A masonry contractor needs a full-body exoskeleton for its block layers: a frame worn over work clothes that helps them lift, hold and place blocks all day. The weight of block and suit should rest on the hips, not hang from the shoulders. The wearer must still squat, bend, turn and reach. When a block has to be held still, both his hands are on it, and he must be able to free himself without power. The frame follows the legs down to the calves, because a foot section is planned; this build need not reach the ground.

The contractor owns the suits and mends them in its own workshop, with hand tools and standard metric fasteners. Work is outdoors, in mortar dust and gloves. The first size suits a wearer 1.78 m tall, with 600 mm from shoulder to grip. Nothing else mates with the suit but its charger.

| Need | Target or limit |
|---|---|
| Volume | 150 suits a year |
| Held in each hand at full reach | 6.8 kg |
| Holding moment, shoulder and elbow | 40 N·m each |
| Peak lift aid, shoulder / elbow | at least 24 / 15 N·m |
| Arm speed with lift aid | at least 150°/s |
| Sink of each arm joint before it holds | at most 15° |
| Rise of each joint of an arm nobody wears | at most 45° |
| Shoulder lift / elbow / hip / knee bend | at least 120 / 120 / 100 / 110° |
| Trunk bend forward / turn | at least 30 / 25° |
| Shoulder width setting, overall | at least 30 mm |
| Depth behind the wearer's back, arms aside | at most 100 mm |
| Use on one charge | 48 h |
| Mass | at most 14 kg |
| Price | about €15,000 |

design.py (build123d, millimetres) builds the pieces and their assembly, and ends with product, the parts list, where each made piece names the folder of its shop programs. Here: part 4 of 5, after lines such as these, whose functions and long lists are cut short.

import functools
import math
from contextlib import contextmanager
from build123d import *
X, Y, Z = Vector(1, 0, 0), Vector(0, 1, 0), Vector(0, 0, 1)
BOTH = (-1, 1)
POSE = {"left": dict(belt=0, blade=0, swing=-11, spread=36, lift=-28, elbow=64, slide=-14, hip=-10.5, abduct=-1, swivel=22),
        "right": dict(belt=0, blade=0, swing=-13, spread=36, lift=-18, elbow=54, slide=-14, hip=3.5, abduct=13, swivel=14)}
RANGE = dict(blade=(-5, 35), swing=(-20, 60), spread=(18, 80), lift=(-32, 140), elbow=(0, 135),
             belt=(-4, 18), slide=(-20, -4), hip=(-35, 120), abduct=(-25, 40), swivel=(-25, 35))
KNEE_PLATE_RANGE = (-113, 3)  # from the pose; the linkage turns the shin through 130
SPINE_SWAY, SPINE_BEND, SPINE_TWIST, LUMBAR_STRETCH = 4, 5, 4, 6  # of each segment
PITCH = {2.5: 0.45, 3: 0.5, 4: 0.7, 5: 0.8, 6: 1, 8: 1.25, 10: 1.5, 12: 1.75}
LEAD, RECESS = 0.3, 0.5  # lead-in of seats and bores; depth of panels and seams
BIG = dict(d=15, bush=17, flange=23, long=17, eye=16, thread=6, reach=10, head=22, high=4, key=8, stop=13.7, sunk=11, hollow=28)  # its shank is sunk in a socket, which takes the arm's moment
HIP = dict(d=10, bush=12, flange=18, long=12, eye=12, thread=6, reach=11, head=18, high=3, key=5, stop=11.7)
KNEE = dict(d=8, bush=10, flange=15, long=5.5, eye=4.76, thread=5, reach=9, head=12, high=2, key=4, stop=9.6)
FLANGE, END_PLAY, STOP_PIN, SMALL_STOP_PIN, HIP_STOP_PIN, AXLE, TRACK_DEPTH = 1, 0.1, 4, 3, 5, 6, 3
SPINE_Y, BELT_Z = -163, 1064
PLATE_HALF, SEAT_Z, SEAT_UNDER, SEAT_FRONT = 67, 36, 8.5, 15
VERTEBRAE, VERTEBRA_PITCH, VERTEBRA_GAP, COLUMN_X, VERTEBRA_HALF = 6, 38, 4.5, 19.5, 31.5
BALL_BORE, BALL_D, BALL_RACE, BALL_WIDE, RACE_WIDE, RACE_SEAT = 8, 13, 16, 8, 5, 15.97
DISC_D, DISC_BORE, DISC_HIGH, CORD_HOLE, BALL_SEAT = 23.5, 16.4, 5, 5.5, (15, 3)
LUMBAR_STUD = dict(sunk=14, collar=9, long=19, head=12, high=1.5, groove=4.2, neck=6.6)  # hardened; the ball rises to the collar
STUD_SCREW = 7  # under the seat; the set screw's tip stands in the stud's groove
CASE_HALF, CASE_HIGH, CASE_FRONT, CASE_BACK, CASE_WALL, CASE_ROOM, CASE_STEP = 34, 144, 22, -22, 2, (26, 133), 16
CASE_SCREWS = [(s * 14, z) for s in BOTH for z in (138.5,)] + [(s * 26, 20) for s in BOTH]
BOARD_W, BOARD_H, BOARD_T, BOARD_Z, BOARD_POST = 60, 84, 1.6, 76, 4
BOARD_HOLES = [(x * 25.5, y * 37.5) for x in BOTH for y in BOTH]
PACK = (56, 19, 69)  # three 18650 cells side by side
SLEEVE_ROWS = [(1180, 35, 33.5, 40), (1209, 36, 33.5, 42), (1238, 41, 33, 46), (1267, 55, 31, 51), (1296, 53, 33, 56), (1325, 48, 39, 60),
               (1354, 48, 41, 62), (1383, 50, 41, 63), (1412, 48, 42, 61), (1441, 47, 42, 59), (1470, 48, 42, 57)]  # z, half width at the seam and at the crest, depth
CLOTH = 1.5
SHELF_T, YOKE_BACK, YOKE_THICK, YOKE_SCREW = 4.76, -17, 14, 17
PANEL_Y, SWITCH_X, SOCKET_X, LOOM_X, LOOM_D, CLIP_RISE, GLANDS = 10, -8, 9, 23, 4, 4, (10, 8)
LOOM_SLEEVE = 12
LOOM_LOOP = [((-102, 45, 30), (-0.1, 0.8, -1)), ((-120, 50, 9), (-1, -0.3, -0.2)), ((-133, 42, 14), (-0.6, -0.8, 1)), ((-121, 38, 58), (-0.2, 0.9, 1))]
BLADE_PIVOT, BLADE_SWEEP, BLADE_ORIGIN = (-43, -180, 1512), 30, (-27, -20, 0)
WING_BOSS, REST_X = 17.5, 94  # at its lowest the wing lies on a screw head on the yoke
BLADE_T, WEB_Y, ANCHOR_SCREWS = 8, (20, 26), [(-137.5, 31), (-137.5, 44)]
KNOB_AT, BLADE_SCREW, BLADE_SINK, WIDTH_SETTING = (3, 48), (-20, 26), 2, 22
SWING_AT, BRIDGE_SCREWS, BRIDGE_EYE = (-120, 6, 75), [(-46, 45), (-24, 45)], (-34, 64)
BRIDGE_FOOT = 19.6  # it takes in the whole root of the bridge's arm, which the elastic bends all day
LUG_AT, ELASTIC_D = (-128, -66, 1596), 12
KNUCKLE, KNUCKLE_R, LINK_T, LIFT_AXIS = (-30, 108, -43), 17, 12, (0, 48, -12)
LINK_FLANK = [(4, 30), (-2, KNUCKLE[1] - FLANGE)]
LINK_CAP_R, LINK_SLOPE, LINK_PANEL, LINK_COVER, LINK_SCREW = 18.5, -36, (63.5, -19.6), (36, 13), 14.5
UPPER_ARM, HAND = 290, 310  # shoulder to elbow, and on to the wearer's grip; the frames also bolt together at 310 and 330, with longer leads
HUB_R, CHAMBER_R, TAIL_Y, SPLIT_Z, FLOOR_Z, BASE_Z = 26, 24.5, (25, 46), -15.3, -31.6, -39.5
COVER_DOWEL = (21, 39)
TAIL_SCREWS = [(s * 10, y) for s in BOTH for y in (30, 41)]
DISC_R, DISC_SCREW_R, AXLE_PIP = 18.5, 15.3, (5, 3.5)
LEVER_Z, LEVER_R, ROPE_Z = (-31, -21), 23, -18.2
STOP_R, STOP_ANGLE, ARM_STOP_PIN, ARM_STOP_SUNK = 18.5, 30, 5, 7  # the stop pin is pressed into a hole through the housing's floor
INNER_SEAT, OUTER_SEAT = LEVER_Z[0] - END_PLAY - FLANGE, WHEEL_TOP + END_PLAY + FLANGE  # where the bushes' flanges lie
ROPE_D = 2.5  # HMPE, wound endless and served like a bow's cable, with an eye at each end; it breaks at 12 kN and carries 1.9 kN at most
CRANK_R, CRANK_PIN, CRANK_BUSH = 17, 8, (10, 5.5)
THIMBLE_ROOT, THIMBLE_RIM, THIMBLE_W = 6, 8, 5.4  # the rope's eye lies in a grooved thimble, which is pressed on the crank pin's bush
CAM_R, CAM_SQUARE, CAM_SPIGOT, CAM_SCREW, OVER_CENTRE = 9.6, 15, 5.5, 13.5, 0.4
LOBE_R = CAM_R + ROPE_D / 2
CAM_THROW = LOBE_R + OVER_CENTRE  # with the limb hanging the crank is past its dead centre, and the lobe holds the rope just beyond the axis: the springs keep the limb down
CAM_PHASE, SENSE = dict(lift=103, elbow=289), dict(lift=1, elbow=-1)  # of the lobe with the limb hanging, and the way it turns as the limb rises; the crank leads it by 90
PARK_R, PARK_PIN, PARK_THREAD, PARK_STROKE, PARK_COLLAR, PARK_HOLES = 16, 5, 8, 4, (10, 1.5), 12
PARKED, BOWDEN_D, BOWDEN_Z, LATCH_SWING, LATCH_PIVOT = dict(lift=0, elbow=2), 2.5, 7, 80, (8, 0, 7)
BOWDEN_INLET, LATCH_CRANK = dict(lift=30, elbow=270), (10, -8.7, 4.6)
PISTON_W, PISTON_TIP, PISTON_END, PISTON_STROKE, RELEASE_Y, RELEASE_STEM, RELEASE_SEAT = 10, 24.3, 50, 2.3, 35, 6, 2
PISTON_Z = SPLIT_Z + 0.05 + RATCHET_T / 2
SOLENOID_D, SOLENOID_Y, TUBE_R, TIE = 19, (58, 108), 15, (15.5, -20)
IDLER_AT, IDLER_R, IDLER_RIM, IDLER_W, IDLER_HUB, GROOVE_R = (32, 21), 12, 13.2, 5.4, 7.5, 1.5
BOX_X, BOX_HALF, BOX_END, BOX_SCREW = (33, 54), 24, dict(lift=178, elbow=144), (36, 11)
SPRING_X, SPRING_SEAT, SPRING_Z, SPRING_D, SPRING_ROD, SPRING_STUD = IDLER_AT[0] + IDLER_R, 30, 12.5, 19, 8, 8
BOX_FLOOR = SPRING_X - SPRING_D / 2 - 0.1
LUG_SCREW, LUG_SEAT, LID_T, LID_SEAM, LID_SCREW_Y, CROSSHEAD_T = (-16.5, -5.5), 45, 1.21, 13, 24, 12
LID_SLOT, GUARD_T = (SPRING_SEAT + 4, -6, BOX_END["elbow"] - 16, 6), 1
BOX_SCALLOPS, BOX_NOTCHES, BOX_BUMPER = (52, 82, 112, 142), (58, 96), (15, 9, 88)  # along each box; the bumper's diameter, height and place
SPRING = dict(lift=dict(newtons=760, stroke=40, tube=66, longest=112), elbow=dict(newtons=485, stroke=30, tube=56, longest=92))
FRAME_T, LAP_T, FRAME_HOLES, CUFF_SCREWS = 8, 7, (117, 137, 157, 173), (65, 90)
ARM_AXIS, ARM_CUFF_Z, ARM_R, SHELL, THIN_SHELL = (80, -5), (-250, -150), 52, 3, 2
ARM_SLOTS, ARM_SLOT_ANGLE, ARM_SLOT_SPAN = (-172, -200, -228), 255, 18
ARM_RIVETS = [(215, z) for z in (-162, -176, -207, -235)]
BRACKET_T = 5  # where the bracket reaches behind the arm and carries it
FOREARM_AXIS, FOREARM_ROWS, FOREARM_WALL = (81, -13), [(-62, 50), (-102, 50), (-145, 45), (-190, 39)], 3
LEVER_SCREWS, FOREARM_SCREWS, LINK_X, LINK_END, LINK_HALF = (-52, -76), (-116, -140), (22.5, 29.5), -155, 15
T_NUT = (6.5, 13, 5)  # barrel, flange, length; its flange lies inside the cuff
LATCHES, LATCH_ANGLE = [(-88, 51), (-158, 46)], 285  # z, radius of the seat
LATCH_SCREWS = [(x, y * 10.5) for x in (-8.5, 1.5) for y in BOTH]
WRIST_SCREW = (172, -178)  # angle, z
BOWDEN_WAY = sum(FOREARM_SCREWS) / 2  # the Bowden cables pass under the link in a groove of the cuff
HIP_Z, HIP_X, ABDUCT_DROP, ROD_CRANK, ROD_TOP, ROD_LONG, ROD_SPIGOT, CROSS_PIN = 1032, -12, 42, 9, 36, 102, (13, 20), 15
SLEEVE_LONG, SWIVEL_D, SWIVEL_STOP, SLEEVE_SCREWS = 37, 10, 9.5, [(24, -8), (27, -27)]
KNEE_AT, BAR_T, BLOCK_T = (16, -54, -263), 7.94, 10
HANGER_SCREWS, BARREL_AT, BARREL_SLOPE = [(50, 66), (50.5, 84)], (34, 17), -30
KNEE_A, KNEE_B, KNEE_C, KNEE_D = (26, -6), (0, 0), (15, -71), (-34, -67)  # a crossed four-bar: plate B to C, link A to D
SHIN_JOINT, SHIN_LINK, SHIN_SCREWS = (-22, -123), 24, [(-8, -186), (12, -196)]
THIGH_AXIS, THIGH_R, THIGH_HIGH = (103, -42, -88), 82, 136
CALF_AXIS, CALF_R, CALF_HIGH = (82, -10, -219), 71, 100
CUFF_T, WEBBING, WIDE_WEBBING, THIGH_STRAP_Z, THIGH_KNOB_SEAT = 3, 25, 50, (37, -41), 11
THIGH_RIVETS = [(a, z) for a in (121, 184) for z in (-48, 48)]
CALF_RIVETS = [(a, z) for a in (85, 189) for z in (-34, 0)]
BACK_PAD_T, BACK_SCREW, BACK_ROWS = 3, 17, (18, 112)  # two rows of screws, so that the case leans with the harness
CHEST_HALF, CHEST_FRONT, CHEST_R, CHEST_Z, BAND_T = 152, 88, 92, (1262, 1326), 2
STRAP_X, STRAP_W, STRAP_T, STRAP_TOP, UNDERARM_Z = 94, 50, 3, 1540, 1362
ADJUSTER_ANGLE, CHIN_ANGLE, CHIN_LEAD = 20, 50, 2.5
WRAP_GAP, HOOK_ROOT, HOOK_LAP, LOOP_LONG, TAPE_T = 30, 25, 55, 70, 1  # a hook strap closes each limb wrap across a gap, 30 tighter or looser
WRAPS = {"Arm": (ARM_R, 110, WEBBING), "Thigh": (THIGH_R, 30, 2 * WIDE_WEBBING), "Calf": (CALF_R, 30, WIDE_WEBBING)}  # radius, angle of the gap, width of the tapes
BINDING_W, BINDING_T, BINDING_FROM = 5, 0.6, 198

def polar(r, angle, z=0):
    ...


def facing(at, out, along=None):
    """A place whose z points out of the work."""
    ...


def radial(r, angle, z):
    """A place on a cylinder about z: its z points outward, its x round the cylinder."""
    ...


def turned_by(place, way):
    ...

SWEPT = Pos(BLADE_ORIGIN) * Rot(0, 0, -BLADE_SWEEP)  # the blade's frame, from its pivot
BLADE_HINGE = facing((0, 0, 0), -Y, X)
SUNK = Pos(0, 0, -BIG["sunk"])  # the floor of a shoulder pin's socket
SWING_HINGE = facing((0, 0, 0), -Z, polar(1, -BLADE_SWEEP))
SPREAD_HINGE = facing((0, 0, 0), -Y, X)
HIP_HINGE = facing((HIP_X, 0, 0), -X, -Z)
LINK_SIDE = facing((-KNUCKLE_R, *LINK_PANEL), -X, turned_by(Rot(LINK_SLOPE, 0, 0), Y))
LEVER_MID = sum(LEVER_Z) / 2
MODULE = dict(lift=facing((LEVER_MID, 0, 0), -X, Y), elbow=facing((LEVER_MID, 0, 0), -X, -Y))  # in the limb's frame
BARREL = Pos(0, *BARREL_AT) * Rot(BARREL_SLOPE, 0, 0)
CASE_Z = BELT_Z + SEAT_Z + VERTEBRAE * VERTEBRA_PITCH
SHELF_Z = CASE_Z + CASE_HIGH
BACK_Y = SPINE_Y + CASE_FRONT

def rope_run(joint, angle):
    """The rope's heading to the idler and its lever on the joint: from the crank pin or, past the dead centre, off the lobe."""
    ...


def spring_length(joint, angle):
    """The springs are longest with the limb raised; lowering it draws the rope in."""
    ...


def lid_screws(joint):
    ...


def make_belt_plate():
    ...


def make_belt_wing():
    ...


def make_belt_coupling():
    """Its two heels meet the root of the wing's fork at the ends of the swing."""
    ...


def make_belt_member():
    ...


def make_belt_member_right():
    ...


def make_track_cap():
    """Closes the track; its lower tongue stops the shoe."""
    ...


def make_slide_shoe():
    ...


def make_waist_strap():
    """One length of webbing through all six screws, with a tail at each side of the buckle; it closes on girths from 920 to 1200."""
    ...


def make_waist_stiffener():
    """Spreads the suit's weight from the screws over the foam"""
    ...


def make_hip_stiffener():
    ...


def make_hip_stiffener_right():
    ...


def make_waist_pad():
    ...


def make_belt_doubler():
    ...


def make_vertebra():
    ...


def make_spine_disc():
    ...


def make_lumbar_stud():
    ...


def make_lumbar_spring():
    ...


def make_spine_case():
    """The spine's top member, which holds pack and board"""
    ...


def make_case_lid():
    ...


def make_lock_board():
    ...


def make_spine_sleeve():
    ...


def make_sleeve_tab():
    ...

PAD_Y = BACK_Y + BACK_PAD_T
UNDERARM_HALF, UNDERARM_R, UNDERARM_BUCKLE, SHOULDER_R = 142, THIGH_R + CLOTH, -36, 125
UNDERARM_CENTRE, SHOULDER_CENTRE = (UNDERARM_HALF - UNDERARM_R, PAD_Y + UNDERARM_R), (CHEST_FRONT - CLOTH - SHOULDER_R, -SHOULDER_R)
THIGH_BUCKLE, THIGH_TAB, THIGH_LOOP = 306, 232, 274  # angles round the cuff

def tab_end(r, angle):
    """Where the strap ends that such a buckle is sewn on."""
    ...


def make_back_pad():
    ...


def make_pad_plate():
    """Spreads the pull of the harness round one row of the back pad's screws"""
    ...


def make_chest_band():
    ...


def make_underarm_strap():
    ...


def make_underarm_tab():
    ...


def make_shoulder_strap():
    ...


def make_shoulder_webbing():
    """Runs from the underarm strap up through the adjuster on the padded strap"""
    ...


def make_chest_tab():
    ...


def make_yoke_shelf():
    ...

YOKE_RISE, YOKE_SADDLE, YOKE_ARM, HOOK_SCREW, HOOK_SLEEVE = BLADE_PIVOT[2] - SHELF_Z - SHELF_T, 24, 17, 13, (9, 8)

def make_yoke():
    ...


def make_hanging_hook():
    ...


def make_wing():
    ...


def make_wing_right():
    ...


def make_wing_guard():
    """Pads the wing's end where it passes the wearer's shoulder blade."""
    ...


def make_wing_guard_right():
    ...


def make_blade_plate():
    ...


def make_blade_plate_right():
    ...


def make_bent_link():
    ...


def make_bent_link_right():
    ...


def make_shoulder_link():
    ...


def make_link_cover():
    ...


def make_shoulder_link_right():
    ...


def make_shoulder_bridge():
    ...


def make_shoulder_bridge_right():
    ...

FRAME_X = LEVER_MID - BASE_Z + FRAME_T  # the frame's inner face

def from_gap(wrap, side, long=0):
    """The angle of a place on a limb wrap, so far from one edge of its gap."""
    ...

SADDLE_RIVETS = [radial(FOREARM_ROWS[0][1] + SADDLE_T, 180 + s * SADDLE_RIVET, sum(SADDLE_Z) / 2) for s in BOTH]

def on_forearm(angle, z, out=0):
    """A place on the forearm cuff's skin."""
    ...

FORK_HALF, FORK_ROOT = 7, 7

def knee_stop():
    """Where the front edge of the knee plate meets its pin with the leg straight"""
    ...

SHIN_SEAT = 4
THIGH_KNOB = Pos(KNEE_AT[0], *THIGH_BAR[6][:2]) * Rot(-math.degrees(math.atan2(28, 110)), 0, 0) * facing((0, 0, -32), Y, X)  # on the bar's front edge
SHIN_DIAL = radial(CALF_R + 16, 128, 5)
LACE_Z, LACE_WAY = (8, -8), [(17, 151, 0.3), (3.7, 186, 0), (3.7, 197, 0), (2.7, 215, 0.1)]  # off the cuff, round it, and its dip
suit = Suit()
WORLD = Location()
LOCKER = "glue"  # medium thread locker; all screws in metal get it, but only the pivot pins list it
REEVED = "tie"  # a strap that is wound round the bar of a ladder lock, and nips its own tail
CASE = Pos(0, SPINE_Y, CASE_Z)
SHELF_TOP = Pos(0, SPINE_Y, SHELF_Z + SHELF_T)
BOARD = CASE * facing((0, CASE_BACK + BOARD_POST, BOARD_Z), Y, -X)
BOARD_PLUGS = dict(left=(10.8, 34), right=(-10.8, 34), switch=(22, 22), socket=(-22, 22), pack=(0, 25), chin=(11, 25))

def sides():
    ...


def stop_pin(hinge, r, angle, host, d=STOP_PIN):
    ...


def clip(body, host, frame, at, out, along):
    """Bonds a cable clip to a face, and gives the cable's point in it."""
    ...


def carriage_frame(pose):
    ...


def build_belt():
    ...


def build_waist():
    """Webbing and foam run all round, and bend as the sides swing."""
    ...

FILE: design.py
def build_spine():
    below, under = "belt", "Belt plate-1"
    for k in range(VERTEBRAE + 1):
        seat = Pos(0, SPINE_Y, BELT_Z + SEAT_Z + k * VERTEBRA_PITCH)
        boss = seat * Pos(0, 0, BALL_SEAT[1])
        centre, carrier, above = boss * Pos(0, 0, BALL_WIDE / 2), f"spine ball {k + 1}", f"vertebra {k + 1}" if k < VERTEBRAE else "yoke"
        with suit.group(f"spine segment {k + 1}", WORLD, Z, 45):  # on the bench, a tube under the outer ring presses the bearing in
            suit.body = carrier
            ball = suit.put("Spine ball", centre)
            suit.body = above
            race = suit.put("Spine race", centre, None)
            suit.body = below
            spring = suit.put("Lumbar spring", boss * Pos(0, 0, BALL_WIDE))
            stud = suit.put("Lumbar stud", boss, travel=40)
            suit.body = above
            segment = suit.put("Vertebra" if k < VERTEBRAE else "Spine case", seat, travel=50, join=("press", race))
            discs = [suit.put("Spine disc", seat * Pos(s * COLUMN_X, 0, VERTEBRA_GAP - DISC_HIGH), -Z) for s in BOTH]
        suit.body = below
        suit.put("Set screw M4x10", seat * facing((0, LUMBAR_STUD["neck"] / 2 + 10, -STUD_SCREW), Y), travel=14)
        suit.body = above
        suit.springs.append({"copy": spring, "from": [carrier, suit.point(boss, 0, 0, BALL_WIDE)], "to": [below, suit.point(boss, 0, 0, LUMBAR_STUD["long"])]})
        suit.joints.append({"name": f"spine stretch {k + 1}", "type": "slide", "on": below, "moves": carrier, "at": suit.point(centre), "axis": [0, 0, 1], "range": [0, LUMBAR_STRETCH]})
        suit.stops.append({"joint": f"spine stretch {k + 1}", "at": LUMBAR_STRETCH, "between": [ball, stud]})
        # The squeezed discs centre each segment and end its sway; the pegs end its bend and twist; the harness holds the column to the wearer's back
        suit.joints.append({"name": f"spine {k + 1}", "type": "ball", "on": carrier, "moves": above, "at": suit.point(centre), "axis": [0, 0, 1], "holds_by": [discs[0], under],
                            "range": {"tilt": [-SPINE_SWAY, SPINE_SWAY], "lean": [-SPINE_BEND, SPINE_BEND], "turn": [-SPINE_TWIST, SPINE_TWIST]}})
        below, under = above, segment
    for s in BOTH:  # two shock cords, knotted at both ends, pull the stack together
        suit.cable(4, "black rubber", ("belt", Pos(0, SPINE_Y, BELT_Z), (s * COLUMN_X, 0, SEAT_UNDER), Z),
                   *[(f"vertebra {k + 1}", Pos(0, SPINE_Y, BELT_Z + SEAT_Z), (s * COLUMN_X, 0, (k + 0.5) * VERTEBRA_PITCH), Z) for k in range(VERTEBRAE)],
                   ("yoke", CASE, (s * COLUMN_X, 0, CASE_ROOM[0]), Z))
    suit.put("Battery pack", CASE * Pos(0, CASE_FRONT - CASE_WALL, CASE_ROOM[0]), -Y, 60, join=("glue", "Spine case-1"))  # on hook-and-loop tape, and plugged in
    lid = CASE * Pos(0, CASE_BACK, 0)
    with suit.group("lid and board", WORLD, -Y, 30):
        host = suit.put("Case lid", lid)
        for x, y in BOARD_HOLES:
            suit.insert(3, 4, BOARD * Pos(x, y), host)
        suit.put("Lock board", BOARD)
        for x, y in BOARD_HOLES:
            suit.screw("Button", 3, 6, BOARD * Pos(x, y, BOARD_T))
    for x, z in CASE_SCREWS:
        suit.screw("Sunk", 3, 8, lid * facing((x, -3, z), -Y))
    yoke = SHELF_TOP * Pos(0, YOKE_BACK, 0)
    suit.put("Yoke shelf", Pos(0, SPINE_Y, SHELF_Z))
    suit.put("Master switch", SHELF_TOP * Pos(SWITCH_X, PANEL_Y))
    suit.put("Charging socket", SHELF_TOP * Pos(SOCKET_X, PANEL_Y))
    for s, gland in zip(BOTH, ("Twin gland", "Cable gland")):
        suit.put(gland, SHELF_TOP * Pos(s * LOOM_X, PANEL_Y))
    suit.put("Yoke", yoke)
    for s in BOTH:
        suit.screw("Cap", 6, 40, yoke * Pos(s * YOKE_SCREW, YOKE_THICK / 2, YOKE_SADDLE))
    suit.put("Hanging hook", yoke, -Y)
    seat = (0, -HOOK_SLEEVE[1] - FLANGE, HOOK_SCREW)
    suit.put("Hook sleeve", yoke * facing(seat, Y), -Z, 45)
    suit.screw("Button", 6, 20, yoke * facing(seat, -Y))
    for plug, frame, end, way in (("switch", SHELF_TOP, (SWITCH_X, PANEL_Y, -18), Z), ("socket", SHELF_TOP, (SOCKET_X, PANEL_Y, -14), Z), ("pack", CASE, (0, 12, CASE_ROOM[0] + PACK[2]), -Z)):
        cores = ("red", "black") if plug == "switch" else ("red", "black", "white")  # white is the pack's thermistor
        for k, colour in enumerate(cores):
            aside = X * (2 * k + 1 - len(cores))
            suit.cable(1.3, f"{colour} plastic", ("yoke", BOARD, Vector(*BOARD_PLUGS[plug], BOARD_T) + aside, Z), ("yoke", frame, Vector(end) - aside, way))


def build_harness():
    suit.body = "yoke"
    back = Pos(0, BACK_Y, CASE_Z)
    pad = suit.put("Back pad", back, Y)
    for z in BACK_ROWS:
        suit.put("Pad plate", back * Pos(0, BACK_PAD_T, z), Y)
        for s in BOTH:
            suit.screw("Button", 4, 10, back * facing((s * BACK_SCREW, BACK_PAD_T + LID_T, z), Y))
    sleeve = suit.put("Spine sleeve", back, -Y, 80, join=("sew", pad))  # one edge is sewn, the other opens on hook-and-loop tape to reach the case lid
    suit.put("Sleeve tab", Pos(0, BACK_Y - SLEEVE_ROWS[0][3] - CLOTH, SLEEVE_ROWS[0][0]), -Y, join=("sew", sleeve))
    straps, braces, chest, over = [], [], sum(CHEST_Z) / 2, facing((-STRAP_X, 0, STRAP_TOP), X, Y)
    arc, under = over * Pos(SHOULDER_CENTRE), Pos(0, 0, UNDERARM_Z) * Rot(0, 180, 0)
    with suit.group("chest band", WORLD, Y, 30):
        buckle = suit.put("Wide buckle", facing((0, CHEST_FRONT, chest), Y, X))
        for _ in sides():
            band = suit.put("Chest band", Pos(0, 0, chest), flip=Z, join=("sew", pad), in_place="threaded")
            suit.joins.append([band, buckle, REEVED])
            suit.put("Chest tab", Pos(CHEST_R - CHEST_HALF, PAD_Y + CHEST_R, chest - 8) * Rot(0, 0, 226), X, flip=Z, join=("sew", band))
    for _ in sides():
        suit.put("Pad binding", Pos(0, BACK_Y - BINDING_T, 0) * Rot(0, 0, 180), Y, 5, flip=Y, join=("sew", pad))
        tab = suit.put("Underarm tab", under, Y, flip=Z, join=("sew", pad))
        buckle = suit.put("Ladder buckle", under * Pos(UNDERARM_CENTRE) * radial(UNDERARM_R, UNDERARM_BUCKLE, 0), flip=Y, join=("sew", tab))
        straps.append(suit.put("Underarm strap", under, flip=Z, join=(REEVED, buckle), in_place="threaded"))
        braces.append(suit.put("Shoulder strap", over, Y, 60, flip=Z, join=("sew", pad)))
        buckle = suit.put("Strap adjuster", arc * Rot(180, 0, 0) * radial(SHOULDER_R, -ADJUSTER_ANGLE, 0), flip=Y, join=("sew", braces[-1]))
        webbing = suit.put("Shoulder webbing", arc * Rot(180, 0, 0), flip=Z, join=("sew", straps[-1]), in_place="threaded")
        suit.joins.append([webbing, buckle, REEVED])
    suit.put("Sternum buckle", facing((0, CHEST_FRONT, UNDERARM_Z), Y, X), join=("sew", *straps))

    # With both hands on the block, a nudge of his chin on the left strap sets or frees all four locks
    r, gland = SHOULDER_R, SHELF_TOP * Pos(-LOOM_X, PANEL_Y + LOOM_D / 2)
    suit.put("Chin switch", arc * radial(r, CHIN_ANGLE, 8), join=("glue", braces[0]))
    suit.cable(CHIN_LEAD, "black rubber", ("yoke", arc * radial(r, CHIN_ANGLE, 8), (14, 0, 3), X), clip("yoke", braces[0], WORLD, (16 - STRAP_X, -60, STRAP_TOP), Z, -Y),
               ("yoke", WORLD, (18 - STRAP_X, PAD_Y + 8, 1514), (0.3, -0.6, -0.8)), ("yoke", gland, (-20, 6, 27), (1, -0.3, 0)),
               ("yoke", gland, (0, 0, 12), -Z), ("yoke", gland, (0, 0, -14), -Z), ("yoke", BOARD, (*BOARD_PLUGS["chin"], BOARD_T), -Z))


def build_lock(title, module, lift):
    """The spring pushes the piston in with 1.6 to 2.3 N, and the solenoid's magnet holds it out; it frees only once the wearer has taken the load off the tooth.
    The solenoid's switch reports that, so the board leaves the locks of one command either all free or all set."""
    arm, pawl, core = suit.body, suit.of(f"{title} piston"), suit.of(f"{title} plunger")
    bore = module * Pos(0, 0, PISTON_Z)
    bolt, thumb = bore * Pos(0, -PISTON_STROKE, 0), module * Pos(0, RELEASE_Y - PISTON_STROKE, 0)  # engaged
    with suit.group(suit.of(f"{title} lock unit"), module, Y, 30):
        suit.put("Lock tube", module, Y)
        coil = suit.put("Solenoid", bore, Y, 80)
        suit.body = core
        plunger = suit.put("Solenoid plunger", bolt, None)
        suit.body = arm
        spring = suit.put("Piston spring", bolt * facing((0, PISTON_END, 0), Y), -Z)
        suit.body = pawl
        piston = suit.put("Lock piston", bolt * Rot(0, 180 * lift, 0), flip=Z, path=[suit.way(module, Z * 6.5), suit.way(module, Y * -20)])
    suit.put("Release slide", thumb)
    suit.screw("Button", 3, 16, thumb * Pos(0, 0, RELEASE_SEAT))
    suit.body = arm
    suit.put("Tube cap", module * Pos(0, SOLENOID_Y[1], 0), Y)
    for s in BOTH:
        suit.screw("Cap", 3, 70, module * facing((s * TIE[0], SOLENOID_Y[1] + LID_T, TIE[1]), Y))
    name = suit.slide(f"{title} lock", arm, core, bore * Pos(0, SOLENOID_Y[0], 0), Y, range=[0, PISTON_STROKE])
    suit.drives.append({"joint": name, "by": [coil, plunger], "rated": 6, "peak": 12, "speed": 100})
    name = suit.slide(f"{title} pawl", arm, pawl, bolt * Pos(0, RELEASE_Y, 0), Y, range=[0, PISTON_STROKE])
    suit.followers.append({"joint": name, "between": [piston, plunger], "toward": -1})
    suit.springs.append({"copy": spring, "from": [pawl, suit.point(bolt, 0, PISTON_END, 0)], "to": [arm, suit.point(bore, 0, SOLENOID_Y[0], 0)]})
    return piston


def build_assist(joint, title, module, cam, turning):
    """Two gas springs push the crosshead, whose rope runs over the idler to the crank. They go in and come out with the limb on its top stop, where they are at full length."""
    arm, head, lift, angle = suit.body, suit.of(f"{title} crosshead"), joint == "lift", POSE[suit.side][joint]
    idler, crosshead = module * Pos(*IDLER_AT, ROPE_Z), module * Pos(SPRING_X, SPRING_SEAT + spring_length(joint, angle), ROPE_Z)
    with suit.group(suit.of(f"{title} box"), module, X, 30):  # the rope's free eye is passed through the slot before the idler goes in
        box = suit.put("Shoulder box" if lift else suit.of("Elbow box"), module * Pos(0, 0, ROPE_Z), flip=Z if lift else X)
        with suit.group(suit.of(f"{title} idler"), module, -X, 30):
            wheel = suit.put("Idler", idler)
            suit.put("Needle bearing", idler, join=("press", wheel))
        suit.put("Dowel 8x28", idler * Pos(0, 0, -14), travel=50, join=("press", box))
    for s in BOTH:
        suit.screw("Sunk", 4, 16, module * facing((BOX_FLOOR, BOX_SCREW[0], ROPE_Z + s * BOX_SCREW[1]), X))
    if not lift:
        suit.screw("Button", 4, 25, module * facing((LUG_SEAT, *LUG_SCREW), X))
    with suit.group(suit.of(f"{title} springs"), module, X, 30):
        suit.body = head
        bar = suit.put("Crosshead", crosshead, flip=Z)
        suit.put("Dowel 6x12", crosshead * facing((-CROSSHEAD_T / 2, CROSSHEAD_T / 2, 0), X), join=("press", bar))
        for s in BOTH:
            suit.body = head
            suit.put(f"{title.title()} gas spring rod", crosshead * facing((0, 0, s * SPRING_Z), -Y), travel=12)
            suit.body = arm
            suit.put(f"{title.title()} gas spring", module * facing((SPRING_X, SPRING_SEAT, ROPE_Z + s * SPRING_Z), Y), None)
    lid, seat = "Shoulder lid" if lift else "Elbow lid" if suit.side == "left" else "Slotted lid", module * Pos(BOX_X[1], 0, ROPE_Z)
    if lid == "Slotted lid":
        suit.put("Slot guard", seat, X, flip=Z)
        seat *= Pos(GUARD_T, 0)
    suit.put(lid, seat, X, flip=Z)
    for y in lid_screws(joint):
        suit.screw("Button", 3, 6, seat * facing((LID_T, y, 0), X))
    if not lift:
        suit.put("Box bumper", module * facing((SPRING_X, BOX_BUMPER[2], ROPE_Z - BOX_HALF), -Z), travel=3, join=("glue", box))
    low, high = RANGE[joint]
    ratio = round((spring_length(joint, high) - spring_length(joint, low)) / (high - low), 3)  # the crank's mean; spring_length gives the true travel
    name = suit.slide(f"{title} springs", arm, head, crosshead, Y)
    suit.couples.append({"follows": name, "drive": suit.of("shoulder lift" if lift else "elbow"), "ratio": ratio, "cable": True})
    heading, crank = rope_run(joint, angle)[0], Vector(0, SENSE[joint] * CRANK_R, ROPE_Z)
    way = polar(1, heading - CAM_PHASE[joint] - SENSE[joint] * angle)
    start = [(crank - Y * THIMBLE_RIM, -Y), (Vector(CAM_THROW, 0, ROPE_Z) + way.cross(Z) * LOBE_R, way)] if angle < 0 else [(crank + way * THIMBLE_RIM, way)]
    suit.cable(ROPE_D, "#cdb579 plastic", *[(turning, cam, *point) for point in start],  # from eye to eye
               *[(arm, idler, polar(IDLER_R, a), polar(1, a + 90)) for a in (heading - 90, heading / 2 - 45, 0)], (head, crosshead, (0, (CROSSHEAD_T - AXLE) / 2, 0), Y))
    return box


def build_module(joint, title, module, lever, turning):
    """One joint of the arm with its spring box and lock; `lever` is the frame of what turns in it."""
    arm, lift = suit.of("upper arm"), joint == "lift"
    cam, mirrored = lever * Rot(0, 0, CAM_PHASE[joint]), lift == (suit.side == "left")
    suit.body = arm
    suit.put("Arm frame", module * Pos(0, 0, BASE_Z - FRAME_T / 2) * Rot(0, 0 if lift else 180, 0))
    housing = suit.put("Joint housing" if suit.side == "left" else "Joint housing reversed", module)
    stop = suit.put("Dowel 5x10", module * Pos(polar(STOP_R, STOP_ANGLE, FLOOR_Z - ARM_STOP_SUNK)), join=("press", housing))
    for s in BOTH:
        suit.put("Dowel 4x8", module * Pos(s * COVER_DOWEL[0], COVER_DOWEL[1], SPLIT_Z - 4.5), join=("press", housing))
    suit.put("Joint bush", module * facing((0, 0, INNER_SEAT + FLANGE), -Z), -Z, join=("press", housing))
    suit.body = turning
    with suit.group(suit.of(f"{title} crank"), module, Z, 40):
        wheel = suit.put("Cam wheel reversed" if mirrored else "Cam wheel", cam, flip=Y)
        with suit.group(suit.of(f"{title} thimble"), module, -Z, 20):  # the rope's eye is served round it
            thimble = suit.put("Rope thimble", cam * Pos(0, SENSE[joint] * CRANK_R, ROPE_Z))
            suit.put("Crank bush", cam * Pos(0, SENSE[joint] * CRANK_R, LEVER_Z[1] + END_PLAY), join=("press", thimble))
        crank = suit.put(suit.of(f"{title.title()} lever"), lever, -Z)
        suit.screw("Sunk", 5, 12, cam * facing((CAM_SCREW, 0, LEVER_Z[0]), -Z))
    suit.body = arm
    with suit.group(suit.of(f"{title} cover"), module, Z, 30):
        cover = suit.put(suit.of("Joint cover"), module)
        suit.put("Joint bush", module * Pos(0, 0, OUTER_SEAT - FLANGE), -Z, join=("press", cover))
    for x, y in TAIL_SCREWS:
        suit.screw("Sunk", 4, 45, module * Pos(x, y))
    suit.put("Bearing disc", module)
    for k in range(4):
        suit.screw("Button", 2.5, 6, module * Pos(polar(DISC_SCREW_R, 45 + 90 * k, LID_T)))
    park = module * Pos(0, PARK_R) * Rot(0, 0, BOWDEN_INLET[joint])
    suit.put("Parking plunger", park, travel=12, flip=Y)
    suit.body = suit.of(f"{title} parking pin")
    suit.put("Parking pin", park, None)
    name = suit.slide(f"{title} park", arm, suit.body, park, -Z)
    suit.couples.append({"follows": name, "drive": suit.of(f"{title} latch"), "ratio": PARK_STROKE / LATCH_SWING, "cable": True})
    suit.body = arm
    piston = build_lock(title, module, lift)
    return [crank, stop], [piston, wheel], build_assist(joint, title, module, cam, turning)

def build_arm(pose):
    blade = Pos(BLADE_PIVOT) * Rot(0, pose["blade"], 0)
    swept = blade * SWEPT
    swing = swept * Pos(SWING_AT) * Rot(0, 0, BLADE_SWEEP + pose["swing"])
    spread = swing * Pos(KNUCKLE) * Rot(0, pose["spread"], 0)
    upper = spread * Pos(LIFT_AXIS) * Rot(pose["lift"], 0, 0)
    elbow = upper * Pos(0, 0, -UPPER_ARM)
    fore = elbow * Rot(pose["elbow"], 0, 0)
    on_blade, on_link, on_knuckle, on_arm, on_fore = map(suit.of, ("blade", "shoulder link", "knuckle", "upper arm", "forearm"))

    suit.body = "yoke"
    stop = stop_pin(Pos(BLADE_PIVOT) * BLADE_HINGE, BIG["stop"], 270, "Yoke-1")
    rest = suit.screw("Button", 5, 8, SHELF_TOP * Pos(-REST_X, YOKE_BACK + YOKE_THICK / 2, YOKE_ARM))
    suit.body = on_blade
    with suit.group(on_blade, WORLD, -Y, 30):
        wing = suit.put(suit.of("Wing"), swept)
        suit.put("Shoulder bush", blade * BLADE_HINGE, -Z, join=("press", wing))
        bridge = suit.put(suit.of("Shoulder bridge"), swept, Y)
        for x, z in BRIDGE_SCREWS:
            suit.screw("Button", 4, 25, swept * facing((x, WEB_Y[1] + BRIDGE_FOOT, z), Y))
        suit.put(suit.of("Wing guard"), swept, Y)
        for x, z in ANCHOR_SCREWS:
            suit.screw("Button", 3, 8, swept * facing((x, WEB_Y[1] + 3, z), Y))
    suit.body = "yoke"
    suit.put("Shoulder pin", Pos(BLADE_PIVOT) * BLADE_HINGE * SUNK, travel=42, join=(LOCKER, "Yoke-1"))
    suit.hinge("shoulder blade", "blade", "yoke", on_blade, blade * Pos(0, -10, 0), Y, [wing, rest], [wing, stop], holds_by=["Shoulder elastic-1", bridge])  # the elastic carries the weight of both arms

    with suit.group(on_link, swept, Z, 70):
        suit.body = on_blade
        bent = suit.put(suit.of("Bent link"), swept)
        suit.put("Shoulder bush", swing * SWING_HINGE, -Z, join=("press", bent))
        suit.body = on_link
        with suit.group(suit.of("bushed link"), swing, Z, 20):
            link = suit.put(suit.of("Shoulder link"), swing)
            suit.put("Link cover", swing * LINK_SIDE)
            for s in BOTH:
                suit.screw("Button", 2.5, 6, swing * LINK_SIDE * Pos(s * LINK_SCREW, 0, LID_T))
            suit.put("Shoulder bush", spread * SPREAD_HINGE, -Z, join=("press", link))
        suit.put("Shoulder pin", swing * SWING_HINGE * SUNK, travel=42, join=(LOCKER, link))
    suit.hinge("shoulder swing", "swing", on_blade, on_link, swing * Pos(0, 0, -10), Z, [bent, link])
    suit.body = on_blade
    suit.put(suit.of("Blade plate"), swept, -Y, 12)
    suit.screw("Sunk", 5, 20, swept * facing((BLADE_SCREW[0], BLADE_SINK, BLADE_SCREW[1]), -Y))
    suit.put("Width knob", swept * facing((KNOB_AT[0], 0, KNOB_AT[1]), -Y))

    shoulder, hub, cuff = upper * MODULE["lift"], elbow * MODULE["elbow"], upper * Pos(*ARM_AXIS)
    splitter = shoulder * Pos(SPRING_X, BOX_END["lift"], ROPE_Z)
    with suit.group(suit.of("arm"), spread, Y, 8):
        lift_stop, lift_lock, box = build_module("lift", "shoulder", shoulder, spread * Pos(LIFT_AXIS) * MODULE["lift"], on_knuckle)
        suit.put("Loom splitter", splitter, Y, flip=Z)
        for s in BOTH:
            suit.screw("Cap", 3, 10, splitter * facing((0, 4, s * 10), Y))
        with suit.group(suit.of("elbow module"), upper, -Z, 85):
            elbow_stop, elbow_lock, _ = build_module("elbow", "elbow", hub, fore * MODULE["elbow"], on_fore)
        for y, x in ((FRAME_HOLES[0], FRAME_X - FRAME_T / 2 + LAP_T), (FRAME_HOLES[-1], FRAME_X)):
            suit.screw("Button", 5, 20, upper * facing((x, 0, -y), X))
            suit.put("Lock nut M5", upper * facing((x - LAP_T - FRAME_T / 2, 0, -y), -X), travel=12)
        bracket = suit.put(suit.of("Cuff bracket"), cuff, X)
        for y in CUFF_SCREWS:
            suit.screw("Button", 4, 10, upper * facing((FRAME_X + 4, 0, y - UPPER_ARM), X))
        for z in ARM_SLOTS:
            suit.insert(3, 4, cuff * radial(ARM_R + BRACKET_T - 0.05, ARM_SLOT_ANGLE, z), bracket)
        suit.put(suit.of("Arm shell"), cuff, polar(1, 303))
        for z in ARM_SLOTS:
            suit.put("Washer M3", cuff * radial(ARM_R + BRACKET_T + 2.5, ARM_SLOT_ANGLE, z))
            suit.screw("Button", 3, 6, cuff * radial(ARM_R + BRACKET_T + 3, ARM_SLOT_ANGLE, z))
        close_wrap("Arm", cuff * Pos(0, 0, ARM_CUFF_Z[1] - 7), suit.put(suit.of("Arm liner"), cuff, polar(1, 42), 3))
        for angle, z in ARM_RIVETS:
            suit.put("Rivet 3x7", cuff * radial(ARM_R + SHELL, angle, z), -Z, 12)
    suit.body = on_knuckle
    suit.put("Shoulder pin", spread * SPREAD_HINGE * SUNK, travel=42, join=(LOCKER, lift_stop[0]))
    clear = {suit.of("shoulder swing"): 35}  # the arm is swung out, clear of the chest
    suit.hinge("shoulder spread", "spread", on_link, on_knuckle, spread * Pos(0, -10, 0), Y, [link, lift_stop[0]], after=clear)
    suit.hinge("shoulder lift", "lift", on_knuckle, on_arm, upper, X, lift_stop, holds_by=lift_lock, after={**clear, suit.of("shoulder lock"): PISTON_STROKE})
    suit.hinge("elbow", "elbow", on_arm, on_fore, elbow, X, elbow_stop, holds_by=elbow_lock, after={suit.of("elbow lock"): PISTON_STROKE})

    suit.body = on_fore
    sleeve, bar = fore * Pos(*FOREARM_AXIS), fore * Pos(0, FOREARM_AXIS[1], 0)
    latches = {key: sleeve * radial(r, LATCH_ANGLE, z) for key, (z, r) in zip((("elbow", "elbow"), ("lift", "shoulder")), LATCHES)}
    with suit.group(on_fore, fore, X, 10):
        shell = suit.put(suit.of("Forearm cuff"), sleeve)
        for z in FOREARM_SCREWS:
            suit.put("Flanged insert M5", bar * facing((LINK_X[1] + T_NUT[2] + 0.2, 0, z), -X), join=("press", shell), path=[suit.way(bar, X * 30), suit.way(bar, Z * 110)])
        for (joint, title), latch in latches.items():
            for spot in LATCH_SCREWS:
                suit.insert(3, 3, latch * Pos(spot), shell)
            base = suit.put("Latch", latch, (X + Z).normalized(), flip=Y)
            suit.body = suit.of(f"{title} latch")
            lever = suit.put("Latch lever", latch, None, flip=Y)
            hanging = {suit.of(f"{title} lock"): PISTON_STROKE, suit.of("shoulder lift" if joint == "lift" else joint): PARKED[joint] - pose[joint]}
            suit.hinge(f"{title} latch", (0, LATCH_SWING), on_fore, suit.body, latch * Pos(LATCH_PIVOT), Y, holds_by=[lever, base], after=hanging)
            suit.body = on_fore
            for spot in LATCH_SCREWS:
                suit.screw("Button", 3, 4, latch * Pos(*spot, 1.2))
        suit.insert(3, 3, sleeve * on_forearm(*WRIST_SCREW, 0.8), shell)
        suit.screw("Button", 3, 4, sleeve * on_forearm(*WRIST_SCREW, 0.8))
        spar = suit.put("Forearm link", bar, -X, 40, flip=Y)
        suit.put("Cuff knob", bar * facing((LINK_X[0], 0, FOREARM_SCREWS[0]), -X))
        suit.screw("Button", 5, 12, bar * facing((LINK_X[0] + RECESS, 0, FOREARM_SCREWS[1]), -X))
        suit.put(suit.of("Forearm liner"), sleeve, Z, 50)
        for place in SADDLE_RIVETS:
            suit.put("Rivet 3x9", sleeve * place, travel=12)
        suit.put("Trigger", bar * facing((sum(LINK_X) / 2, 0, LINK_END), -Z), travel=10)
    for z in LEVER_SCREWS:
        suit.screw("Button", 6, 14, bar * facing((LEVER_MID - LEVER_Z[1] + 4, 0, z), -X))
    suit.tools.append({"on": shell, "at": suit.point(sleeve, 0, 0, -HAND), "payload_kg": 6.8})  # his own hand holds the block, and his forearm lies in the cuff

    # The two Bowden cables run round the cuff, under the link and up its front, and cross the elbow over its axis
    upward = [(on_arm, hub, (-11, 12, 4), (-0.5, 1, 0)), (on_arm, hub, (-19, 46, 2), Y), (on_arm, hub, (-23, 110, -9), Y),
              clip(on_arm, box, shoulder, (BOX_X[0], 125, -9), -X, -Y), (on_arm, shoulder, (20, 46, 2), -Y)]
    for ((joint, title), latch), (z, _), module, aside in zip(latches.items(), LATCHES, (hub, shoulder), (-1.5, 1.5)):
        inlet = module * Pos(0, PARK_R, BOWDEN_Z) * Rot(0, 0, BOWDEN_INLET[joint])
        end = upward * (joint == "lift") + [(on_arm, inlet, X * PARK_COLLAR[0] / 2, -X), (on_arm, inlet, X, -X), (suit.of(f"{title} parking pin"), inlet, Z * -2, -Z)]
        level, rise = BOWDEN_WAY - aside, math.copysign(0.7, BOWDEN_WAY - z)
        suit.cable(BOWDEN_D, "black rubber", (suit.of(f"{title} latch"), latch, LATCH_CRANK, -X), (on_fore, latch, (-9, *LATCH_CRANK[1:]), -X),
                   (on_fore, sleeve * on_forearm(238, (z + LATCH_CRANK[1] + level) / 2 - 3, 2.5), (0, 0, 0), (-0.6, rise, 0)),
                   *[(on_fore, bar, (LINK_X[1] + 1.5, s * (LINK_HALF + 1), level), Y) for s in BOTH], (on_fore, bar, (20, 32 + aside, -112), (-1, 0, 1)),
                   (on_fore, bar, (-10, 20 + aside, -80), (-1, -0.3, 1)), (on_fore, fore, (-30, 5 + aside, -46), (-0.3, -0.1, 1)), (on_fore, fore, (LEVER_MID - BOWDEN_Z, aside, -14), Z), *end)

    # The loom: board to splitter, and from there to both solenoids and the trigger; between its clips it passes close to each axis
    x, lead, inner = LEVER_MID - PISTON_Z + SOLENOID_D / 2, SOLENOID_Y[1] - 5, LEVER_MID - ROPE_Z + BOX_HALF
    start, end = map(Vector, LINK_FLANK)
    flank, gland = (end - start).normalized(), SHELF_TOP * Pos(-LOOM_X, PANEL_Y - CHIN_LEAD / 2 * (suit.side == "left"))
    suit.cable(LOOM_D, "black rubber", ("yoke", BOARD, (*BOARD_PLUGS["left"], BOARD_T), Z), ("yoke", gland, (0, 0, -14), Z), ("yoke", gland, (0, 0, 14), Z),
               (on_blade, swept, (-28, 48, 24), (-1, -0.7, 0.4)), clip(on_blade, wing, swept, (-80, WEB_Y[1], 42), Y, (-1, 0, 0.2)),
               *[(on_blade, swept, at, way) for at, way in LOOM_LOOP],
               clip(on_link, link, swing, start + flank * 22 - Z * 12.5, flank.cross(Z), flank - Z * 0.5),
               (on_link, swing, (4, KNUCKLE[1] - 6, KNUCKLE[2]), (-0.1, 1, -0.6)), (on_knuckle, spread, (24, 16, 0), (-0.3, 1, -0.5)), (on_knuckle, spread, (inner + 3, LIFT_AXIS[1] - 6, LIFT_AXIS[2] + 8), Y),
               clip(on_arm, box, upper, (inner, SPRING_X, -50), X, (0, 0.2, -1)), (on_arm, upper, (inner + CLIP_RISE, SPRING_X, -165), -Z), (on_arm, splitter, (0, 12, -17), (0, 1, 1)))
    suit.cable(2.5, "black rubber", (on_arm, upper, (x, 0, -lead), X), (on_arm, upper, (x + 6, 0, -lead), X), (on_arm, upper, (9, 14, -lead - 22), -Z), (on_arm, splitter, (-16, 8, -6), (1, 1, 0)))
    suit.cable(2.5, "black rubber", (on_arm, elbow, (x, 0, lead), X), (on_arm, elbow, (x + 6, 0, lead), X), (on_arm, elbow, (7, 10, lead - 3), Y), (on_arm, splitter, (-16, 15, -7), (1, 0, 0.3)))
    loop = [(on_arm, upper, (4, 42, -245), (0.5, -0.2, -1)), (on_arm, elbow, (inner + 5, 6, -12), (0, 0, -1)), (on_fore, bar, (12, 24, -70), -Z)] if suit.side == "left" else \
        [(on_arm, upper, (-42, 10, -228), -Y), (on_arm, elbow, (-38, -62, 26), (0.1, -0.4, -1)), (on_arm, elbow, (-26, -52, -46), (0, 1, -0.4)), (on_fore, bar, (-16, 26, -70), (0.5, 0, -1))]
    suit.cable(LOOM_D, "black rubber" if suit.side == "left" else "#e6e2d4 plastic", (on_arm, splitter, (-2, 26, 0), Y), *loop,
               clip(on_fore, spar, bar, (sum(LINK_X) / 2, 15, LINK_END + 22), Y, -Z), (on_fore, bar, (sum(LINK_X) / 2, 5.5, LINK_END - 12), (0, -1, -0.5)))
    if suit.side == "left":  # a cloth sleeve covers this lead past the elbow
        suit.cable(LOOM_SLEEVE, CLOTH_BLACK, (on_arm, splitter, (-2, 26, 0), Y), *loop, (on_fore, bar, (20, 23, LINK_END + 50), (0.2, 0, -1)))


def close_wrap(wrap, place, host):
    r, gap, _ = WRAPS[wrap]
    suit.put(f"{wrap} loop tape", place, polar(1, from_gap(wrap, -1, LOOP_LONG / 2)), 3, flip=Z, join=("sew", host))
    suit.put(f"{wrap} hook strap", place, polar(1, gap - 10), 3, flip=Z, join=("sew", host))


def leg_cuff(wrap, axis, high, shell, rivets):
    cuff = suit.put(suit.of(f"{wrap} cuff"), axis, polar(1, 325))
    for angle, z in rivets:
        suit.put(f"Rivet 3x{shell + CUFF_T}", axis * radial(WRAPS[wrap][0] + shell, angle, z), travel=12)
    close_wrap(wrap, axis, cuff)
    middle = (BINDING_FROM + from_gap(wrap, -1) + 360) / 2
    for s in BOTH:
        suit.put(f"{wrap} binding", axis * facing((0, 0, s * high / 2), Z * s, polar(1, middle)), travel=8, flip=Y, join=("sew", cuff))
    return cuff


def build_leg(pose):
    carriage = carriage_frame(pose)
    hip = carriage * Rot(pose["hip"], 0, 0)
    link = hip * Pos(HIP_X - FLANGE - HIP["eye"] / 2, 0, 0)
    fork = link * Pos(0, 0, -ABDUCT_DROP) * Rot(0, pose["abduct"], 0)
    rod = fork * Pos(-ROD_CRANK, 0, -ROD_TOP - ROD_LONG)
    thigh = rod * Rot(0, 0, pose["swivel"])
    knee = thigh * Pos(KNEE_AT)
    on_hip, on_rod, on_thigh, on_plate, on_link, on_shin = map(suit.of, ("hip link", "thigh rod", "thigh", "knee plate", "knee link", "shin"))

    suit.body = on_hip
    with suit.group(on_hip, hip, -X, 20):
        host = suit.put("Hip link", link)
        suit.put("Hip bush", hip * HIP_HINGE, -Z, join=("press", host))
        stop = suit.put("Dowel 5x12", hip * HIP_HINGE * Pos(HIP["stop"], 0, 0.5 - TRACK_DEPTH), -Z, join=("press", host))
        suit.body = on_rod
        with suit.group(on_rod, link, -Z, 20):
            end = suit.put("Rod end", fork, flip=Y)
            suit.put("Rod end bush", fork * facing((0, -FORK_HALF, 0), Y), join=("press", end))
            shaft = suit.put("Thigh rod", rod, -Z, join=("glue", end))
            suit.put("Dowel 3x18", rod * facing((0, -9, ROD_LONG - CROSS_PIN), Y), join=("press", end))
            swivel_stop = stop_pin(rod * facing((0, 0, 0), -Z, Y), SWIVEL_STOP, 0, shaft, SMALL_STOP_PIN)
        suit.body = on_hip
        suit.put("Dowel 6x40", fork * facing((0, 16, 0), -Y), -Z, 50, join=("press", host))
    suit.body = suit.of("carriage")
    suit.put("Hip pin", carriage * HIP_HINGE, join=(LOCKER, suit.of("Hip carriage") + "-1"))
    suit.hinge("hip", "hip", suit.body, on_hip, link, X, [suit.of("Hip carriage") + "-1", stop])
    suit.hinge("hip abduction", "abduct", on_hip, on_rod, fork, Y, [end, host], after={suit.of("hip"): 90})  # the leg crosses in front of the other

    suit.body, cuff = on_thigh, thigh * Pos(THIGH_AXIS)
    foot = facing((0, 0, -SLEEVE_LONG - 2 * FLANGE), -Z)
    with suit.group(on_thigh, rod, -Z, 45):
        sleeve = suit.put(suit.of("Rod sleeve"), thigh)
        suit.put("Swivel bush", thigh * facing((0, 0, 0), -Z), -Z, join=("press", sleeve))
        suit.put("Swivel bush", thigh * Pos(foot.position), -Z, join=("press", sleeve))
    suit.body = on_rod
    suit.put("Wide washer M5", rod * foot * Pos(0, 0, END_PLAY))
    suit.screw("Button", 5, 10, rod * foot * Pos(0, 0, END_PLAY + 1.2))
    suit.hinge("thigh swivel", "swivel", on_rod, on_thigh, rod * Pos(0, 0, -20), Z, [sleeve, swivel_stop])
    suit.body = on_thigh
    with suit.group(suit.of("thigh cuff"), thigh, -Z, 45):
        suit.put(suit.of("Thigh fairing"), thigh)
        suit.put("Thigh bar", thigh * Pos(KNEE_AT[0], 0, 0), turned_by(THIGH_KNOB, Y), 165)
        suit.put("Thigh knob", thigh * THIGH_KNOB * Pos(0, 0, THIGH_KNOB_SEAT))
        suit.put(suit.of("Thigh shell"), cuff, polar(1, 325))
        wrap = leg_cuff("Thigh", cuff, THIGH_HIGH, 2 * THIN_SHELL, THIGH_RIVETS)
        for z in THIGH_STRAP_Z:
            tab = suit.put("Thigh tab", cuff * Pos(0, 0, z) * Rot(0, 0, (THIGH_TAB + tab_end(UNDERARM_R, THIGH_BUCKLE)) / 2), X, flip=Z, join=("sew", wrap))
            suit.put("Strap loop", cuff * radial(THIGH_R + CLOTH, THIGH_LOOP, z), join=("sew", tab))
            buckle = suit.put("Ladder buckle", cuff * radial(THIGH_R + CLOTH, THIGH_BUCKLE, z), flip=Y, join=("sew", tab))
            strap = suit.put("Thigh strap", cuff * Pos(0, 0, z) * Rot(0, 0, THIGH_BUCKLE), flip=Z, join=("sew", wrap), in_place="threaded")
            suit.joins.append([strap, buckle, REEVED])
            suit.put("Strap keeper", cuff * radial(THIGH_R, 215, 0.8 * z), join=("sew", wrap))
    suit.screw("Button", 5, 16, thigh * facing((2, *SLEEVE_SCREWS[0]), -X))
    suit.put("Thumb screw", thigh * facing((2, *SLEEVE_SCREWS[1]), -X))

    suit.put(suit.of("Knee hanger"), knee, -X)
    for y, z in HANGER_SCREWS:
        suit.screw("Sunk", 5, 12, knee * facing((-10, y, z), -X))
    head = suit.put("Knee head", knee, turned_by(BARREL, Y))
    suit.screw("Cap", 5, 30, knee * BARREL * facing((0, -19, 0), -Y))
    bent = suit.put("Dowel 4x10", knee * facing((6.5 - BLOCK_T / 2, KNEE["stop"], 0), -X), join=("press", head))
    straight = suit.put("Dowel 4x14", knee * facing((BLOCK_T / 2 - 0.5, *knee_stop()), -X), join=("press", head))
    outer, inner = [{p: knee * facing((s * BLOCK_T / 2, *p), X * s) for p in pivots} for s, pivots in ((-1, (KNEE_B, KNEE_C)), (1, (KNEE_A, KNEE_D)))]
    for suit.body, piece, x, hinges in ((on_plate, suit.of("Knee plate"), -BLOCK_T / 2 - FLANGE, outer), (on_link, "Knee link", (BLOCK_T + KNEE["eye"]) / 2 + FLANGE, inner)):
        with suit.group(suit.body, knee, X * math.copysign(1, x), 15):
            host = suit.put(piece, knee * Pos(x, 0, 0))
            for hinge in hinges.values():
                suit.put("Knee bush", hinge, -Z, join=("press", host))
        suit.body = on_thigh
        suit.put("Knee pin", next(iter(hinges.values())), travel=20, join=(LOCKER, head))
    suit.body = on_shin
    block = suit.put("Knee foot" if suit.side == "left" else "Knee foot reversed", knee, -Z)
    for hinge in (outer[KNEE_C], inner[KNEE_D]):
        suit.put("Knee pin", hinge, travel=20, join=(LOCKER, block))
    suit.hinge("knee", KNEE_PLATE_RANGE, on_thigh, on_plate, outer[KNEE_B], -Z, *[[suit.of("Knee plate") + "-1", pin] for pin in (bent, straight)])
    suit.hinge("knee lower pivot", None, on_plate, on_shin, outer[KNEE_C], -Z)
    suit.hinge("knee link pivot", None, on_thigh, on_link, inner[KNEE_A], Z)
    suit.loops.append({"between": [on_link, on_shin], "at": suit.point(inner[KNEE_D]), "axis": suit.axis(knee, X)})

    lap, calf = knee * Pos(0, *SHIN_JOINT), knee * Pos(CALF_AXIS)
    suit.put("Shin link", lap, -Y, flip=Y)
    suit.screw("Button", 5, 25, lap * facing((0, -7, SHIN_LINK), -Y))
    suit.put("Shin link", lap * Rot(0, 180, 0), -Y, flip=Y)
    suit.screw("Button", 5, 16, lap * facing((-5, 0, 0), -X))
    suit.put("Lock nut M5", lap * facing((5, 0, 0), X), travel=12)
    suit.put("Shin bracket", knee, Y)
    suit.screw("Button", 5, 25, lap * facing((0, -7, -SHIN_LINK), -Y))
    with suit.group(suit.of("calf cuff"), knee, X, 15):
        shell = suit.put(suit.of("Shin shell"), knee)
        for y, z in SHIN_SCREWS:
            suit.insert(4, 6, knee * facing((SHIN_SEAT, y, z), -X), shell)
        suit.insert(5, 5, calf * SHIN_DIAL * Pos(0, 0, 4), shell)
        suit.put("Lace dial", calf * SHIN_DIAL * Pos(0, 0, 4))
        lower = leg_cuff("Calf", calf, CALF_HIGH, SHELL, CALF_RIVETS)
        suit.put("Strap keeper", calf * radial(CALF_R, 222, 0), join=("sew", lower))
    for y, z in SHIN_SCREWS:
        suit.screw("Button", 4, 14, knee * facing((-SHIN_SEAT, y, z), -X))
    for z in LACE_Z:  # the dial winds in both runs of the lace, which draw the cuff's keeper toward the shell
        suit.cable(1, "black rubber", (on_shin, calf * SHIN_DIAL, (9, math.copysign(3, z), 5), X), *[(on_shin, calf * radial(CALF_R + out, angle, z), (0, 0, 0), (1, 0, -dip)) for out, angle, dip in LACE_WAY])


def build_suit():
    build_belt()
    build_spine()
    build_waist()
    build_harness()
    for pose in sides():
        build_arm(pose)
    suit.body, (x, y, z) = "blade left", LUG_AT
    cord = suit.put("Shoulder elastic", facing((x - 13, y, z), X, Y), X)
    suit.springs.append({"copy": cord, "from": ["blade left", suit.point(WORLD, x - 13, y, z + 7)], "to": ["blade right", suit.point(WORLD, 13 - x, y, z + 7)]})
    for pose in sides():
        build_leg(pose)


def copies(name, piece):
    return [place * piece for place in suit.places[name]]


# ---------------------------------------------------------------- materials, finishes and threads
ALLOY, STRONG, SHEET, TITANIUM = "aluminium 6061-T6", "aluminium 7075-T6", "aluminium 5052-H32", "titanium grade 2"
STEEL, WIRE, NYLON, FORMED, FABRIC = "alloy steel 42CrMo4", "spring steel", "PA12", "PP", "fabric"
BRIGHT, PALE, SAND, GREY, DARK, GOLD = "aluminium", "#e2e0da paint", "#b5ab9b paint", "#857d70 paint", "#383533 paint", "#d6c684 paint"
BLACK, CLOTH_BLACK, WEBBING_GREY = "black plastic", "#191817 fabric", "#2b2926 fabric"
GAS_SPRING = {joint: "gas spring 8/19, {stroke} stroke, {longest} long, {newtons} N, with valve, damped to 50 mm/s in any position".format(**size) for joint, size in SPRING.items()}
PARKING = "remote indexing plunger M8 with Bowden cable, 5 mm pin, sprung in with 8 N"
LATCH = "over-centre cuff latch with Bowden take-off, 4 mm pull"
SOLENOID = "latching tubular solenoid actuator 19 x 50, 12 V 12 W pulsed, 3 mm stroke, holds 12 N, with return spring and position switch"


def made(folder, material, finish, **more):
    return {"folder": folder, "material": material, "finish": finish, **more}


def bought(name, finish=None, material=None, grams=None, threads=None):
    return {key: value for key, value in dict(bought=name, finish=finish, material=material, grams=grams, threads=threads).items() if value}


def hard_dowel(d, length):
    return bought(f"hardened dowel pin ISO 8734 {d} m6 x {length}", "steel", "hardened steel", round(0.00617 * d * d * length, 1))


def thread(d, mouth, length, male=False, pitch=None):
    return {"male": male, "d": d, "pitch": pitch or PITCH[d], "from": list(mouth.position), "to": list((mouth * Pos(0, 0, -length)).position)}


def stud(d, length, pitch=None):
    return [thread(d, WORLD, length, True, pitch)]


def pin_thread(size):
    relief = 2 * PITCH[size["thread"]]
    return [thread(size["thread"], Pos(0, 0, -relief), size["reach"] - relief, True)]


def knee_threads(*pivots):
    return [thread(KNEE["thread"], facing((BLOCK_T / 2, *p), X), BLOCK_T) for p in pivots]


def mirrored(threads):
    return [{**t, **{end: [-t[end][0], *t[end][1:]] for end in ("from", "to")}} for t in threads]


YOKE_THREADS = [thread(BIG["thread"], Pos(s * BLADE_PIVOT[0], 0, YOKE_RISE) * BLADE_HINGE * SUNK, BIG["reach"]) for s in BOTH]
LINK_THREADS = [thread(BIG["thread"], SWING_HINGE * SUNK, BIG["reach"])]
KNUCKLE_THREADS = [thread(BIG["thread"], MODULE["lift"].inverse() * Pos(-Vector(LIFT_AXIS)) * SPREAD_HINGE * SUNK, BIG["reach"])]
CARRIAGE_THREADS = [thread(HIP["thread"], HIP_HINGE, 16)]


def twisted(angle):
    return {f"spine {k + 1}.turn": angle for k in range(VERTEBRAE + 1)}


def both(**moves):
    return {f"{joint.replace('_', ' ')} {side}": value for joint, value in moves.items() for side in POSE}


if __name__ == "__main__":
    build_suit()
    assembly = Compound(children=[
        *copies("Belt plate", make_belt_plate()),  # Belt plate
        *copies("Belt wing", make_belt_wing()),  # Belt wing
        *copies("Belt coupling", make_belt_coupling()),  # Belt coupling
        *copies("Belt member left", make_belt_member()),  # Belt member left
        *copies("Belt member right", make_belt_member_right()),  # Belt member right
        *copies("Track cap", make_track_cap()),  # Track cap
        *copies("Slide shoe", make_slide_shoe()),  # Slide shoe
        *copies("Waist pad", make_waist_pad()),  # Waist pad
        *copies("Waist stiffener", make_waist_stiffener()),  # Waist stiffener
        *copies("Hip stiffener left", make_hip_stiffener()),  # Hip stiffener left
        *copies("Hip stiffener right", make_hip_stiffener_right()),  # Hip stiffener right
        *copies("Belt doubler", make_belt_doubler()),  # Belt doubler
        *copies("Vertebra", make_vertebra()),  # Vertebra
        *copies("Spine disc", make_spine_disc()),  # Spine disc
        *copies("Lumbar stud", make_lumbar_stud()),  # Lumbar stud
        *copies("Lumbar spring", make_lumbar_spring()),  # Lumbar spring
        *copies("Spine case", make_spine_case()),  # Spine case
        *copies("Case lid", make_case_lid()),  # Case lid
        *copies("Lock board", make_lock_board()),  # Lock board
        *copies("Spine sleeve", make_spine_sleeve()),  # Spine sleeve
        *copies("Sleeve tab", make_sleeve_tab()),  # Sleeve tab
        *copies("Back pad", make_back_pad()),  # Back pad
        *copies("Pad plate", make_pad_plate()),  # Pad plate
        *copies("Waist strap", make_waist_strap()),  # Waist strap
        *copies("Chest band", make_chest_band()),  # Chest band
        *copies("Chest tab", make_chest_tab()),  # Chest tab
        *copies("Underarm strap", make_underarm_strap()),  # Underarm strap
        *copies("Underarm tab", make_underarm_tab()),  # Underarm tab
        *copies("Shoulder strap", make_shoulder_strap()),  # Shoulder strap
        *copies("Shoulder webbing", make_shoulder_webbing()),  # Shoulder webbing
        *copies("Yoke shelf", make_yoke_shelf()),  # Yoke shelf
        *copies("Yoke", make_yoke()),  # Yoke
        *copies("Hanging hook", make_hanging_hook()),  # Hanging hook
        *copies("Wing left", make_wing()),  # Wing left
        *copies("Wing right", make_wing_right()),  # Wing right
        *copies("Wing guard left", make_wing_guard()),  # Wing guard left
        *copies("Wing guard right", make_wing_guard_right()),  # Wing guard right
        *copies("Blade plate left", make_blade_plate()),  # Blade plate left
        *copies("Blade plate right", make_blade_plate_right()),  # Blade plate right
        *copies("Bent link left", make_bent_link()),  # Bent link left
        *copies("Bent link right", make_bent_link_right()),  # Bent link right
        *copies("Shoulder link left", make_shoulder_link()),  # Shoulder link left
        *copies("Shoulder link right", make_shoulder_link_right()),  # Shoulder link right
        *copies("Link cover", make_link_cover()),  # Link cover
        *copies("Shoulder bridge left", make_shoulder_bridge()),  # Shoulder bridge left
        *copies("Shoulder bridge right", make_shoulder_bridge_right()),  # Shoulder bridge right
